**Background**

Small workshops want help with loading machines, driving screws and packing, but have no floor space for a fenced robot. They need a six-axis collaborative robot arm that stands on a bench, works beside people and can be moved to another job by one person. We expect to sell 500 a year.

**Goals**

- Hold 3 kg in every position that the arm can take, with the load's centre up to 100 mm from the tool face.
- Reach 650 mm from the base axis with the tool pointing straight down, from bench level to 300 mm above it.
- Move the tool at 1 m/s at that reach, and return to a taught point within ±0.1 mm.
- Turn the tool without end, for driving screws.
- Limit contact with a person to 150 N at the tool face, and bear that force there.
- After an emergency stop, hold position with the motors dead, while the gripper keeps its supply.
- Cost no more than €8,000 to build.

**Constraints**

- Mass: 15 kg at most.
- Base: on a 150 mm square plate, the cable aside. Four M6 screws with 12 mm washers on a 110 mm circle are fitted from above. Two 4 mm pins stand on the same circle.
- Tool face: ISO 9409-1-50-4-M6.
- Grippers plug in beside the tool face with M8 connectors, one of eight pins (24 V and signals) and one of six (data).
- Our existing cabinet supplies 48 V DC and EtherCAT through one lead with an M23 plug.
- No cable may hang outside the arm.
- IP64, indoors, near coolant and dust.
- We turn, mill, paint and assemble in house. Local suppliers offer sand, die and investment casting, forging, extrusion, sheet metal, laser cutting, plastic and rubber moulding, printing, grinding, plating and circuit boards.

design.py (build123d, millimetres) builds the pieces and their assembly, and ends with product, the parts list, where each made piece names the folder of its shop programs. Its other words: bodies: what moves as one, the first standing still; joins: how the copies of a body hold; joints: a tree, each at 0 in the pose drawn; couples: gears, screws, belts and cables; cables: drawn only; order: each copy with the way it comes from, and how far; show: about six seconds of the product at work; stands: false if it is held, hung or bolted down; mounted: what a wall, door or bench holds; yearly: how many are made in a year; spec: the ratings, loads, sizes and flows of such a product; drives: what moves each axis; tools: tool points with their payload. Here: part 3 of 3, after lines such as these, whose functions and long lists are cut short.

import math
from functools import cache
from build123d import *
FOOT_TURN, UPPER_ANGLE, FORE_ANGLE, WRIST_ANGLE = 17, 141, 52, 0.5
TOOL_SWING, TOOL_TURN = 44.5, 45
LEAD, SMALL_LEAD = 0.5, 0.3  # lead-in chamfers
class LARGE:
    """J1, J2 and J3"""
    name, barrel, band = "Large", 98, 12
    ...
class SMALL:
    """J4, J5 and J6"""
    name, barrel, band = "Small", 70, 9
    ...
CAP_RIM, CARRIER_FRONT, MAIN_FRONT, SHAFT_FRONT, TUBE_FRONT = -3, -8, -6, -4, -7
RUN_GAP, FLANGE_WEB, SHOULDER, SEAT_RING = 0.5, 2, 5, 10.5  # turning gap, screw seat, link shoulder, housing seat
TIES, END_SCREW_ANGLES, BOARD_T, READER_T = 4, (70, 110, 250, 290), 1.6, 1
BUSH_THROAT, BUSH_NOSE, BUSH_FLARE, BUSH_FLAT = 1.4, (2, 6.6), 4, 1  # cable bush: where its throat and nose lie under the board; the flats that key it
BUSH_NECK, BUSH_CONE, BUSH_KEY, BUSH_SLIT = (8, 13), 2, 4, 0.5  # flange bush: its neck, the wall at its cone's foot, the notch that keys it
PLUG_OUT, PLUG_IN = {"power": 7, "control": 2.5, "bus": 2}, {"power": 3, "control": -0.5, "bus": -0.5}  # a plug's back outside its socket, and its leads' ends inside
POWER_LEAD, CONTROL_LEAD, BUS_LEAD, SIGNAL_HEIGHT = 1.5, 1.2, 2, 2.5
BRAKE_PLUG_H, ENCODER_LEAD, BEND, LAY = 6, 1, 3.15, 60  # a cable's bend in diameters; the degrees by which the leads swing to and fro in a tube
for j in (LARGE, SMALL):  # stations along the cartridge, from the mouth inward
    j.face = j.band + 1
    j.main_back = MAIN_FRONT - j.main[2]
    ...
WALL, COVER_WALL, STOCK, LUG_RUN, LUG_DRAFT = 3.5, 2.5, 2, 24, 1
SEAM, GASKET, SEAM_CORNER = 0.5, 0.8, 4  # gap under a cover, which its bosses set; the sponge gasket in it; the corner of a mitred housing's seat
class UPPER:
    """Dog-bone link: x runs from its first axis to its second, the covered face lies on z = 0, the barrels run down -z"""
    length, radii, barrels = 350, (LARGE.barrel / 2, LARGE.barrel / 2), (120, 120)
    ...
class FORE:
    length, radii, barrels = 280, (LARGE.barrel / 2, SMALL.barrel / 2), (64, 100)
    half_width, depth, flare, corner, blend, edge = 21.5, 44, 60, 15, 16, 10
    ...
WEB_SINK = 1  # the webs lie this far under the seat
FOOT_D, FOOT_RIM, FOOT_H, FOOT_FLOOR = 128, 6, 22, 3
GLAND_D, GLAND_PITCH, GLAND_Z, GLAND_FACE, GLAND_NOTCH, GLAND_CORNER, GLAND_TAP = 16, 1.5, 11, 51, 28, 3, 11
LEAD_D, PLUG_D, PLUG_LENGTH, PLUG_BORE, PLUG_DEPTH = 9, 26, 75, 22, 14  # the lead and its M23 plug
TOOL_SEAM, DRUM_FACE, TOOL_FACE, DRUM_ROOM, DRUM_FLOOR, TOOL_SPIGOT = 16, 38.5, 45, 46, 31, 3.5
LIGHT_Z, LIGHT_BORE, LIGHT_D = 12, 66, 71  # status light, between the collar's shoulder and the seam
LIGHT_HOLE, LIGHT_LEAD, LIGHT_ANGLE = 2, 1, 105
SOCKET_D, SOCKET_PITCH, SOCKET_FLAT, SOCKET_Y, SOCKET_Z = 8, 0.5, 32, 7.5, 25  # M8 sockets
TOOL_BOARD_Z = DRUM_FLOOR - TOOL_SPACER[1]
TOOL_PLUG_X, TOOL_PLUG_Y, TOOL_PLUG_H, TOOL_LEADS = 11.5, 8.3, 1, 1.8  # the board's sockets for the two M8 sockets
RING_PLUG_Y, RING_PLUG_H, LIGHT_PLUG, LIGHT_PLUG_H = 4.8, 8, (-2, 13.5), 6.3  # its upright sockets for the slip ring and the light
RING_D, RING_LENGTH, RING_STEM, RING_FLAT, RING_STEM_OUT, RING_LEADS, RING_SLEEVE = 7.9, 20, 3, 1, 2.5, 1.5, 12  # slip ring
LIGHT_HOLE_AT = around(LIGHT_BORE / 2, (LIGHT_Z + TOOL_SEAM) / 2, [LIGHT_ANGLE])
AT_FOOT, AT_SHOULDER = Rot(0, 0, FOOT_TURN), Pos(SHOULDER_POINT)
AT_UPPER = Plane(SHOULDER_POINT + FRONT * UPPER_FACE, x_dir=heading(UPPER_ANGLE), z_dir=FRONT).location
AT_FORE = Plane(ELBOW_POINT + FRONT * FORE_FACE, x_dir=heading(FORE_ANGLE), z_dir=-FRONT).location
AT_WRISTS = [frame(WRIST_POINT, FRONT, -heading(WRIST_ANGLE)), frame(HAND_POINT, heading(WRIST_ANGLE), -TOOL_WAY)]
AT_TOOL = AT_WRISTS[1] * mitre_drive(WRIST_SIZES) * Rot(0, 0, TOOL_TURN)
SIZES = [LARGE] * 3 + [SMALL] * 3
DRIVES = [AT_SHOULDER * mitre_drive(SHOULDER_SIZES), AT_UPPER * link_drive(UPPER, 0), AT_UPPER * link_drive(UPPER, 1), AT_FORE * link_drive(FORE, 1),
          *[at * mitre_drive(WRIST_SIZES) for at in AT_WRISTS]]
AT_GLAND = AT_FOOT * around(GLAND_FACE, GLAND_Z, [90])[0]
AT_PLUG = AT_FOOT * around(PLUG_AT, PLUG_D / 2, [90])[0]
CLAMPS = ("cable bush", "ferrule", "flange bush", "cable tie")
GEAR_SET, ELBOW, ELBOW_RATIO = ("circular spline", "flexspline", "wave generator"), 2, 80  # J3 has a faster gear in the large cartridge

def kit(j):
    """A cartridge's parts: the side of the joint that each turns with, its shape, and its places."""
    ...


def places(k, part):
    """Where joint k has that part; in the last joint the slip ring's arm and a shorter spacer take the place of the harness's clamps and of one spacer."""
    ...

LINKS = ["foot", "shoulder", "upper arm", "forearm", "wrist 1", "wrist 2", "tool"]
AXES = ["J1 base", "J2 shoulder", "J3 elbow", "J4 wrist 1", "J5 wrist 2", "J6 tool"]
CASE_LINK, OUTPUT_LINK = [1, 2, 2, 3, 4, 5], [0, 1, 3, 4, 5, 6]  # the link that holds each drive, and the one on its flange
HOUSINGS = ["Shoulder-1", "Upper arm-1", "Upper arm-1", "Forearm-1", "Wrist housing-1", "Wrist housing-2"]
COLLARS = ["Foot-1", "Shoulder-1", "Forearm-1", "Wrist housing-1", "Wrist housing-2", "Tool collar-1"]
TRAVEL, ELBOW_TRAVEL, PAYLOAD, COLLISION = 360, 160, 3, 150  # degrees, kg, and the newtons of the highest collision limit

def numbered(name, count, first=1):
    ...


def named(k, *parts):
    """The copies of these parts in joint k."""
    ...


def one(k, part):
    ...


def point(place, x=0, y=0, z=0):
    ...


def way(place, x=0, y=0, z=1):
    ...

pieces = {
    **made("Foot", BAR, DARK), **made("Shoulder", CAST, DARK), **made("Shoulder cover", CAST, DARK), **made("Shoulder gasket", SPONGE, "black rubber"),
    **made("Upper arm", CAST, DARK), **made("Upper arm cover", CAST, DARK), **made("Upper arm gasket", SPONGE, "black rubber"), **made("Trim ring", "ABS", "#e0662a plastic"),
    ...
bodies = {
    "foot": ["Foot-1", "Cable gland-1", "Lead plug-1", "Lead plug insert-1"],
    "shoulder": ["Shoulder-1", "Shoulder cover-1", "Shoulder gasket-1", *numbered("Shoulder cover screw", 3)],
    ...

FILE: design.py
# Every screw has thread locker, which also seals it, and each bearing cap lies on its carrier with anaerobic flange sealant; neither is listed as a join
# The screws of gear, main bearing and output flange are class 12.9, tightened crosswise: M2.5 to 0.9, M3 to 1.6, M4 to 3.8 and M5 to 7.5 N m.
# The covers' screws are tightened to 0.4 (M2.5) and 0.6 N m (M3), which their bosses bear at under 100 N/mm2.
# Gear and main bearing run in strain wave grease, NLGI 2, which the two lip seals and the rotor's sealed front bearing keep from motor, brake and encoders.
joins = [["Trim ring-1", "Upper arm cover-1", "glue"], ["Trim ring-2", "Upper arm cover-1", "glue"], ["Shoulder gasket-1", "Shoulder-1", "glue"], ["Upper arm gasket-1", "Upper arm-1", "glue"],
         ["Forearm gasket-1", "Forearm-1", "glue"], ["Wrist gasket-1", "Wrist housing-1", "glue"], ["Wrist gasket-2", "Wrist housing-2", "glue"],
         ["Light ring-1", "Tool collar-1", "glue"], ["Tool dowel-1", "Tool flange-1", "press"], ["Slip ring-1", "Slip ring sleeve-1", "press"], ["Slip ring sleeve-1", "Small cable tube-3", "press"],
         ["Signal socket insert-1", "Signal socket-1", "press"], ["Bus socket insert-1", "Bus socket-1", "press"], ["Lead plug insert-1", "Lead plug-1", "press"]]
joints, couples, drives = [], [], []

# Each axis: the way that it turns, where it stands from its zero, and its travel
TURNS = [(-1, -FOOT_TURN, TRAVEL), (-1, UPPER_ANGLE - 90, TRAVEL), (1, UPPER_ANGLE - FORE_ANGLE, ELBOW_TRAVEL), (1, WRIST_ANGLE - FORE_ANGLE, TRAVEL), (1, -TOOL_SWING, TRAVEL), (1, 0, None)]
# The small motor gives 0.0735 N m an ampere: the joint's 10 N m take 2.4 A, and at 360 degrees a second (4800 rpm) it makes 37 V against the rail's 48.
# The large one gives 0.0647 N m an ampere, and makes 39 V at J3's 435 degrees a second (5800 rpm). The 21 A that give J1 and J2 their peak give J3 75 N m.
RATINGS = [{"rated": 63, "peak": 113, "speed": 240}] * 2 + [{"rated": 42, "peak": 75, "speed": 435}] + [{"rated": 10, "peak": 30, "speed": 360}] * 3

for k, (j, axis, (sense, stands, travel)) in enumerate(zip(SIZES, AXES, TURNS)):
    rotor = f"{axis[:2]} rotor"
    for part, (side, *_) in kit(j).items():
        bodies.setdefault({"case": LINKS[CASE_LINK[k]], "output": LINKS[OUTPUT_LINK[k]], "rotor": rotor}[side], []).extend(named(k, part))
    joints += [{"name": axis, "type": "hinge", "on": LINKS[k], "moves": LINKS[k + 1], "at": point(DRIVES[k], z=MAIN_FRONT - j.main[2] / 2), "axis": way(DRIVES[k], z=sense),
                **({"range": [-travel - stands, travel - stands]} if travel else {})},
               {"name": rotor, "type": "hinge", "on": LINKS[CASE_LINK[k]], "moves": rotor, "at": point(DRIVES[k], z=j.stack_front), "axis": way(DRIVES[k])}]
    couples.append({"follows": rotor, "drive": axis, "ratio": -(ELBOW_RATIO if k == ELBOW else j.ratio), "between": named(k, "wave generator", "flexspline"), "unit": True})
    drives.append({"joint": axis, "by": named(k, "stator", "rotor"), **RATINGS[k], "brake": True})
    joins += [[one(k, a), one(k, b), how] for a, b, how in (
        ("stator", "motor carrier", "glue"), ("rotor", "rotor shaft", "glue"), ("wave generator", "rotor shaft", "press"), ("brake disc", "rotor shaft", "glue"),
        ("motor encoder ring", "rotor shaft", "glue"), ("output encoder ring", "cable tube", "glue"), ("lip seal", "bearing cap", "press"), ("tube seal", "rotor shaft", "press"),
        ("tube bearing outer ring", "rotor shaft", "glue"), ("tube bearing inner ring", "cable tube", "press"), ("cable tube", "output shaft", "glue"),
        ("flange dowel", "output flange", "press"), ("main inner ring", "output shaft", "press"), ("brake housing", "motor carrier", "press"))]
    joins += [[dowel, one(k, "output shaft"), "press"] for dowel in named(k, "shaft dowel", "cup dowel")]
    joins += [[copy, one(k, seat), how] for part, seat, how in zip(CLAMPS, ("drive board", "cable bush", "output flange", "flange bush"), ("snap", "crimp", "snap", "clamp"))
              for copy in named(k, part)]
    joins += [[inner, one(k, "rotor shaft"), "press"] for inner in named(k, "bearing inner ring")]
    joins += [[outer, seat, "glue"] for outer, seat in zip(named(k, "bearing outer ring"), named(k, "motor carrier", "brake housing"))]
    joins += [[one(k, "mount dowel"), HOUSINGS[k], "press"], [one(k, "band"), COLLARS[k], "press"]]  # the band holds by its own stretch

joints[4]["after"] = {AXES[3]: FORE_ANGLE - WRIST_ANGLE, AXES[4]: TOOL_SWING - 90}


def put(copies, place=None, travel=0, x=0, y=0, z=1):
    return {"put": copies, **({"from": way(place, x, y, z), "travel": travel} if place else {})}


def radial(k, part):
    return [put([copy], place, 15) for copy, place in zip(named(k, part), places(k, part))]


def grouped(name, steps, place, travel, z=1):
    return [{"group": name, "steps": steps}, put([f"@{name}"], place, travel, z=z)]


def cartridge_steps(k):
    """A cartridge is built on the bench: motor, gear, main bearing, then brake, encoders and board. Cup and circular spline are meshed aside, where they can be seen, and go down over
    the wave generator while the rotor is turned from behind; the main bearing follows warm, with the cable tube backed up. Both of the rotor's bearings are bonded
    while a mandrel in the spline's seat holds them on its axis. The cap's shim is picked from the outer ring's measured height over the carrier."""
    at, tag = DRIVES[k], AXES[k][:2]
    front, rear = zip(named(k, "bearing outer ring"), named(k, "bearing inner ring"))
    ahead, behind = (lambda *parts: put(named(k, *parts), at, 110)), (lambda *parts: put(named(k, *parts), at, 110, z=-1))
    slip_ring = [*grouped("slip ring set", [put(["Slip ring sleeve-1"]), put(["Slip ring-1", "Slip ring stem-1"], at, 30, z=-1)], at, 30, -1),
                 put(["Slip ring arm-1"], at, 30, z=-1), put(["Slip ring spacer-1"], at, 30, z=-1)] if k == 5 else []
    return [put(named(k, "motor carrier")), put(list(front), at, 50, z=-1), behind("stator", "windings"),
            *grouped(f"{tag} rotor set", [put(named(k, "rotor shaft")), ahead("tube seal"), behind("rotor"), put(list(rear), at, 40, z=-1)], at, 70, -1),
            behind("brake housing"), *radial(k, "end screw"), ahead("wave generator"),
            *grouped(f"{tag} gear set", [put(named(k, "output shaft")), ahead("shaft dowel"), behind("cup dowel"), behind("cable tube"), behind("flexspline"), behind("cup screw"),
                                         behind("circular spline")], at, 110),
            ahead("spline screw"), ahead("main outer ring", "main inner ring"),
            *grouped(f"{tag} cap set", [put(named(k, "bearing cap")), behind("lip seal"), behind("shim ring")], at, 20), ahead("tie screw"),
            behind("tube bearing outer ring", "tube bearing inner ring"), behind("brake", "brake disc"), behind("brake screw"),
            behind("motor encoder ring"), behind("output encoder ring"), behind("encoder reader"),
            *slip_ring, behind("spacer"), behind("drive board"), behind("board screw"), put(named(k, "body O-ring"), at, 100, z=-1)]


def drive_steps(k):
    """The cartridge goes into its barrel and takes its output flange. Its harness is threaded plug by plug from the board's side, until the bush that is crimped on it snaps in;
    the flange bush is closed round it, and tied once the leads have their slack."""
    at = DRIVES[k]
    clamps = [*grouped(f"{AXES[k][:2]} harness end", [put(named(k, "cable bush")), put(named(k, "ferrule"), at, 10)], at, 15, -1), put(named(k, "flange bush"), at, 15),
              {"put": named(k, "cable tie"), "in_place": "tied"}] if k < 5 else []
    return [put(named(k, "mount dowel"), at, 40), *grouped(f"{AXES[k][:2]} cartridge", cartridge_steps(k), at, 120), put(named(k, "mount screw"), at, 40),
            *[put(named(k, part), at, 30) for part in ("output flange", "flange screw", "flange dowel", "face O-ring")], *clamps]


def joined(k, steps):
    """The next link is built aside, slipped onto joint k and screwed round its collar."""
    band_step = {"put": named(k, "band"), "in_place": "opened"}  # a closed ring: it waits stretched on the barrel, and is rolled back over the screws
    return [*grouped(f"{LINKS[k + 1]} unit", steps, DRIVES[k], 30, TURNS[k][0]), *radial(k, "collar screw"), band_step]


def closed(at, *layers):
    return [put(copies, at, 60) for copies in layers]


def mitre_closed(at, name, n):
    """The cover comes down clear of the gasket's arch, and is pushed against it while its screws are tightened."""
    path = [[round(length * v, 3) for v in way(at, *along)] for length, along in ((GASKET - SEAM + 0.1, (0, 1, 0)), (60, (0, 0, 1)))]
    screws, washers = (numbered(f"{name} cover {part}", 3, 3 * n - 2) for part in ("screw", "washer"))
    sealed = [step for screw, washer in zip(screws, washers) for step in grouped(f"{screw} with its washer", [put([screw]), put([washer], at, 30, z=-1)], at, 60)]
    return [*closed(at, [f"{name} gasket-{n}"]), {"put": [f"{name} cover-{n}"], "path": path}, *(sealed if f"{name} cover washer" in pieces else closed(at, screws))]

tool_steps = [put(["Tool flange-1"]), put(["Signal socket-1", "Signal socket insert-1"], AT_TOOL, 20, 1, 0, 0), put(["Bus socket-1", "Bus socket insert-1"], AT_TOOL, 20, 1, 0, 0),
              *[put(copies, AT_TOOL, 40, z=-1) for copies in (["Tool dowel-1"], numbered("Tool board spacer", 3), ["Tool board-1"], numbered("Tool board screw", 3))],
              *grouped("tool collar set", [put(["Tool collar-1"]), put(["Light ring-1"], AT_TOOL, 10), put(["Tool O-ring-1"], AT_TOOL, 10)], AT_TOOL, 40, -1),
              put(numbered("Tool screw", 6), AT_TOOL, 40, z=-1)]
order = [put(["Foot-1"]), put(["Cable gland-1"], AT_GLAND, 30), *joined(0, [put(["Shoulder-1"]), *drive_steps(0)]),
         put(["Lead plug-1", "Lead plug insert-1"], AT_FOOT, 30), *joined(1, [put(["Upper arm-1"]), *drive_steps(1), *drive_steps(2)]),
         *joined(2, [put(["Forearm-1"]), *drive_steps(3)]), *joined(3, [put(["Wrist housing-1"]), *drive_steps(4)]),
         *joined(4, [put(["Wrist housing-2"]), *drive_steps(5)]), *joined(5, tool_steps),
         *mitre_closed(AT_SHOULDER, "Shoulder", 1),
         *closed(AT_UPPER, ["Upper arm gasket-1"], ["Upper arm cover-1"], numbered("Lower cover screw", 4) + numbered("Elbow cover screw", 4), numbered("Trim ring", 2)),
         *closed(AT_FORE, ["Forearm gasket-1"], ["Forearm cover-1"], ["Forearm cap-1"], numbered("Forearm cover screw", 8) + numbered("Forearm cap screw", 3)),
         *mitre_closed(AT_WRISTS[0], "Wrist", 1), *mitre_closed(AT_WRISTS[1], "Wrist", 2)]


def cable(d, finish, *stops):
    return {"d": d, "finish": finish, "through": [[body, point(place, *at), way(place, *along)] for body, place, at, along in stops]}


def backward(stops):
    return [(body, place, at, [-v for v in along]) for body, place, at, along in stops[::-1]]


def leads(j):
    """A harness's leads at a board: diameter, colour, socket, place across the socket, and height over the board."""
    return [(CONTROL_LEAD, "yellow", "control", 0, SIGNAL_HEIGHT), (BUS_LEAD, "green", "bus", 0, SIGNAL_HEIGHT),
            *[(POWER_LEAD, ("red", "black")[n % 2], "power", *spot) for n, spot in enumerate(j.ways)]]


def plug(k, n, toward_link):
    """Lead n starts at its socket on joint k's board, and leaves the back of its plug."""
    j = SIZES[k]
    _, _, kind, across, height = leads(j)[n]
    x, *mouths = j.sockets[kind]
    return [(LINKS[CASE_LINK[k]], DRIVES[k], (x + across, mouths[toward_link] - out, j.board_top - height), (0, -1, 0)) for out in (-PLUG_IN[kind], PLUG_OUT[kind])]


def into_board(k, n, d, spot):
    """From its plug over to its spot in the board's hole."""
    _, (case, at, back, _) = start = plug(k, n, False)
    corner, bend = Vector(*spot, back[2]), BEND * d
    run = corner - Vector(back)
    straight = [(case, at, corner - run.normalized() * bend, run.normalized())] if run.length > bend + d else []
    return [*start, *straight, (case, at, corner + Vector(0, 0, bend), (0, 0, 1))]


def through_bore(k, n, d):
    """The two bushes clamp the lead; between them, in the cable tube, it lies loose, laid to and fro, which gives it over twice the length that a turn of the joint takes up."""
    j, case, at = SIZES[k], LINKS[CASE_LINK[k]], DRIVES[k]
    spot, third = j.bundle[n], (SHAFT_FRONT - j.tube_back) / 3
    spread = Vector(*spot, 0) * (j.tube_bore - POWER_LEAD - 2 * LEAD) / (j.harness - POWER_LEAD)
    lay = [spread.rotate(Axis.Z, swing) + Vector(0, 0, z) for swing, z in ((LAY, j.tube_back + third), (-LAY, SHAFT_FRONT - third))]
    return [*into_board(k, n, d, spot), *[(case, at, p, (0, 0, 1)) for p in ((*spot, j.board_z + BUSH_NOSE[1]), *lay)], *[(LINKS[OUTPUT_LINK[k]], at, (*spot, z), (0, 0, 1)) for z in BUSH_NECK]]


def beside(k, n, start, middle):
    """Lead n keeps its place in joint k's harness, round the bends of the harness's middle."""
    heading, stops = Vector(way(start[1], *start[3])), []
    offset = Plane((0, 0, 0), x_dir=way(DRIVES[k], 1, 0, 0), z_dir=heading).from_local_coords(SIZES[k].bundle[n])
    for body, place, at, along in middle:
        ahead = Vector(way(place, *along))
        if heading.cross(ahead).length > 0.01:
            offset = offset.rotate(Axis((0, 0, 0), heading.cross(ahead)), heading.get_angle(ahead))
        heading = ahead
        stops.append((body, Pos(offset) * place, at, along))
    return stops


def step_over(start, end):
    """Two quarter circles take a lead from a flange bush up to a plug that stands close behind it."""
    first, last, ahead = Vector(point(start[1], *start[2])), Vector(point(end[1], *end[2])), Vector(way(start[1], *start[3]))
    r = (last - first).dot(ahead) / 2
    rise = last - first - ahead * 2 * r
    turn = (ahead + rise.normalized()) * r
    return [(end[0], Pos(), at, rise) for at in (first + turn, last - turn)] if rise.length > 3 * r else []


def harness(k, to, pairs, middle=(), bore=True):
    """From joint k's board, through its bore or from its edge, to the edge of another joint's board, with so many pairs of power leads."""
    out = []
    for n, (d, colour, *_) in enumerate(leads(SIZES[k])[:2 + 2 * pairs]):
        start = through_bore(k, n, d) if bore else plug(k, n, True)
        end = [] if to is None else backward(plug(to, n, True))
        out.append(cable(d, f"{colour} PVC", *start, *(beside(k, n, start[-1], middle) if middle else step_over(start[-1], end[0])), *end))
    return out


def joint_leads(k):
    """Motor and brake are plugged in through the brake housing's slot as the board goes down; the encoders' lead loops into a socket at the board's edge."""
    j, case, at = SIZES[k], LINKS[CASE_LINK[k]], DRIVES[k]
    aside, (x, y), loop, z = j.plug_slot / 2 - 2, j.encoder_plug, BEND * ENCODER_LEAD, j.reader - READER_T - ENCODER_LEAD / 2
    back, low = y - PLUG_OUT["bus"], j.board_z + ENCODER_LEAD
    return [cable(j.motor_leads, "red PVC", (case, at, (j.lead_r, 0, j.stack_back - j.winding), (0, 0, -1)), (case, at, (j.lead_r, 0, j.board_z + j.motor_plug), (0, 0, -1))),
            cable(1.5, "blue PVC", (case, at, (-math.sqrt((j.brake / 2) ** 2 - aside ** 2), -aside, j.floor_back - 1.5), (-0.7, 1, -0.1)),
                  (case, at, (-j.lead_r, 0, j.board_z + BRAKE_PLUG_H), (0, 0, -1))),
            cable(ENCODER_LEAD, "white PVC", (case, at, (x + 2 * loop, y + loop, z), (0, -1, 0)), (case, at, (x + 2 * loop, back, z), (0, -1, 0)),
                  (case, at, (x + loop, back - loop, (z + low) / 2), (-1, 0, 0)), *[(case, at, (x, end, low), (0, 1, 0)) for end in (back, y - LEAD)])]


# Supply: the cabinet (1 kW) gives three 48 V rails with one return, and the EtherCAT bus, through the M23 plug. The arm carries no mains; the lead's screen ends in the metal gland.
# MOTOR, behind a 16 A fuse and a contactor, with the braking resistor on the arm's side, feeds the six bridges and nothing else (red leads, black return). At the tool's 1 m/s
#   the joints take about 400 W together, and the controller caps them at 750 W; the wrists take 7 A at most. The return carries all three rails, and sizes the contacts:
#   up to J3, 15.6 + 0.8 + 1.4 = 17.8 A on three Micro-Fit contacts of 8.5 A a pole; into J4, 7 + 0.3 + 1.25 = 8.55 A on two Nano-Fit contacts of 8 A, which the 16 A fuse guards;
#   into J5, 4.8 + 0.2 + 1.2 = 6.2 A on one, and less into J6. Each small board has a 6.3 A fuse before that single outgoing contact.
# SAFE, behind a 2 A fuse and the safety relay, feeds the brakes (0.17 A or 0.1 A each, through a switch on the board; blue leads) and each board's 12 V for its gate drivers
#   (yellow lead). Nothing joins it to MOTOR, so a falling arm cannot keep its brakes open.
# LOGIC, behind a 2 A fuse, is never switched. It feeds each board's 3.3 V, 0.6 A for controller, bus chip and both encoders (white lead), and the tool (yellow lead).
# The stop button ramps the arm down under the encoders' watch; after 0.5 s its two channels open MOTOR and SAFE, so that the gates die and the brakes close, while the tool keeps
#   its grip. A hold-to-run button on the cabinet then feeds SAFE alone and lifts one brake at a time, to free a person without motor power.
# Each drive board has the three-phase bridge of its motor (at the joint's rated and peak torque: large 11.6 and 21 A, on two Micro-Fit contacts a phase, small 2.4 and 7.3 A; red leads).
# Each harness is loose FEP leads of 0.05 strands (power: 0.75 mm2, from J3 on 0.5) with three plugs at each end, which pass a cable tube one after the other: power (13.4 across
#   corners, for the bore of 14; in the wrists the crimped contacts pass bare, and click into their housing afterwards), control (JST PH, 7.5) and bus (JST GH, 7.5, with two
#   screened pairs, green). A mated Micro-Fit plug stands 10.5 over its board, in 11.9 of room. The plugs, and the two cords that fill J3's bushes, aren't drawn
# The slip ring passes LOGIC, 1.1 A on two ways a pole, and the bus to the tool board. This makes 3.3 V for its own chips, and 24 V for the light and, through a switch
#   that trips at 1.5 A and Pico-Lock contacts of 2 A, for the two M8 sockets and the loads of its outputs.
ALONG, TURN_OUT, FOOT_TURN_OUT = (1, 0, 0), BEND * LARGE.harness, FOOT_H + LARGE.band - BUSH_NECK[1] - GLAND_Z
UPPER_RUN, FORE_RUN = WALL + UPPER.rib_height - UPPER.depth + LARGE.harness / 2 + 0.5, FORE.rim - SEAM - FORE.bridge_depth - LARGE.harness / 2 - 0.5
UNDER_WEB = UPPER.rim - SEAM - WEB_SINK - WALL - LARGE.harness / 2 - 1.5
UPPER_WAY = [(UPPER.webs[0][0], UNDER_WEB), *[(x, UPPER_RUN) for x in UPPER.ribs], (UPPER.webs[1][1], UNDER_WEB)]
TOOL_PLUG_Z = TOOL_BOARD_Z - BOARD_T
cables = [
    cable(LEAD_D, "black rubber", ("foot", AT_PLUG, (0, 0, 5), (0, 0, -1)), ("foot", AT_GLAND, (0, 0, 25), (0, 0, -1)), ("foot", AT_GLAND, (0, 0, -8), (0, 0, -1))),
    *harness(0, None, 3, [("foot", AT_FOOT, (0, FOOT_TURN_OUT, GLAND_Z), (0, 1, 0)), ("foot", AT_GLAND, (0, 0, -8), (0, 0, 1))]),
    *harness(1, 0, 3),
    *harness(1, 2, 3, [("upper arm", AT_UPPER, (x, 0, z), ALONG) for x, z in UPPER_WAY], bore=False),
    *harness(2, 3, 2, [("forearm", AT_FORE, (0, 0, FORE_RUN - TURN_OUT), (0, 0, 1)), *[("forearm", AT_FORE, (x, 0, FORE_RUN), ALONG) for x in (TURN_OUT, FORE.bridges[1][1] - 3)]]),
    *harness(3, 4, 1), *harness(4, 5, 1),
    *[cable(RING_LEADS, f"{leads(SMALL)[n][1]} PVC", *into_board(5, n, RING_LEADS, SMALL.bundle[n])) for n in (0, 1, 3)],
    *[cable(RING_LEADS, colour, *[("tool", AT_TOOL, (0, k * y, z), (0, 0, 1)) for y, z in ((1, SMALL.tube_back + RING_LENGTH), (1, FLANGE_WEB), (RING_PLUG_Y, TOOL_PLUG_Z - RING_PLUG_H))])
      for k, colour in ((1, "yellow PVC"), (-1, "green PVC"))],
    *[cable(TOOL_LEADS, "grey PVC", ("tool", AT_TOOL, (TOOL_PLUG_X + PLUG_OUT["bus"], k * TOOL_PLUG_Y, TOOL_PLUG_Z - TOOL_PLUG_H), ALONG),
            ("tool", AT_TOOL, (SOCKET_FLAT - 6, k * SOCKET_Y, SOCKET_Z), ALONG)) for k in (1, -1)],
    cable(LIGHT_LEAD, "white PVC", *[("tool", AT_TOOL * LIGHT_HOLE_AT[0], (0, 0, z), (0, 0, -1)) for z in (0, (SMALL.shoulder_bore - LIGHT_BORE) / 2)],
          ("tool", AT_TOOL, (*LIGHT_PLUG, TOOL_PLUG_Z - LIGHT_PLUG_H), (0, 0, 1))),
    *[lead for k in range(6) for lead in joint_leads(k)]]

product = {
    "name": "Six-axis collaborative arm, 3 kg payload", "yearly": 500, "pieces": pieces, "bodies": bodies, "joins": joins, "joints": joints, "couples": couples, "drives": drives,
    "tools": [{"on": "Tool flange-1", "at": point(AT_TOOL, z=TOOL_FACE), "payload_kg": PAYLOAD}],
    "cables": cables, "order": order, "stands": False, "mounted": ["Foot-1"],
    "show": [{"move": dict(zip(AXES, pose)), "seconds": seconds} for pose, seconds in (
        ((-35, -55, 0, 55, 44.5, 0), 1.2), ((-35, -75, 25, 100, 44.5, 90), 0.8), ((-35, -45, 5, 50, 44.5, 90), 0.7), ((60, -60, 10, 70, 44.5, -90), 1.2),
        ((20, -51, -100, -40, -45, 180), 1.3), ((0, 10, 62, 30, 0, 90), 1.5), ((0, 0, 0, 0, 0, 0), 0.8))],
    "spec": {"grams": 13000, "volts": 48, "ip": 64, "mates": [["Tool flange-1", "PCD 50"], ["Foot-1", "PCD 110"]],
             "loads": [{"on": "Tool flange-1", "newtons": COLLISION, "way": push, "at": point(AT_TOOL, z=TOOL_FACE)} for push in ([0, 0, -1], [0, -1, 0])]},
}
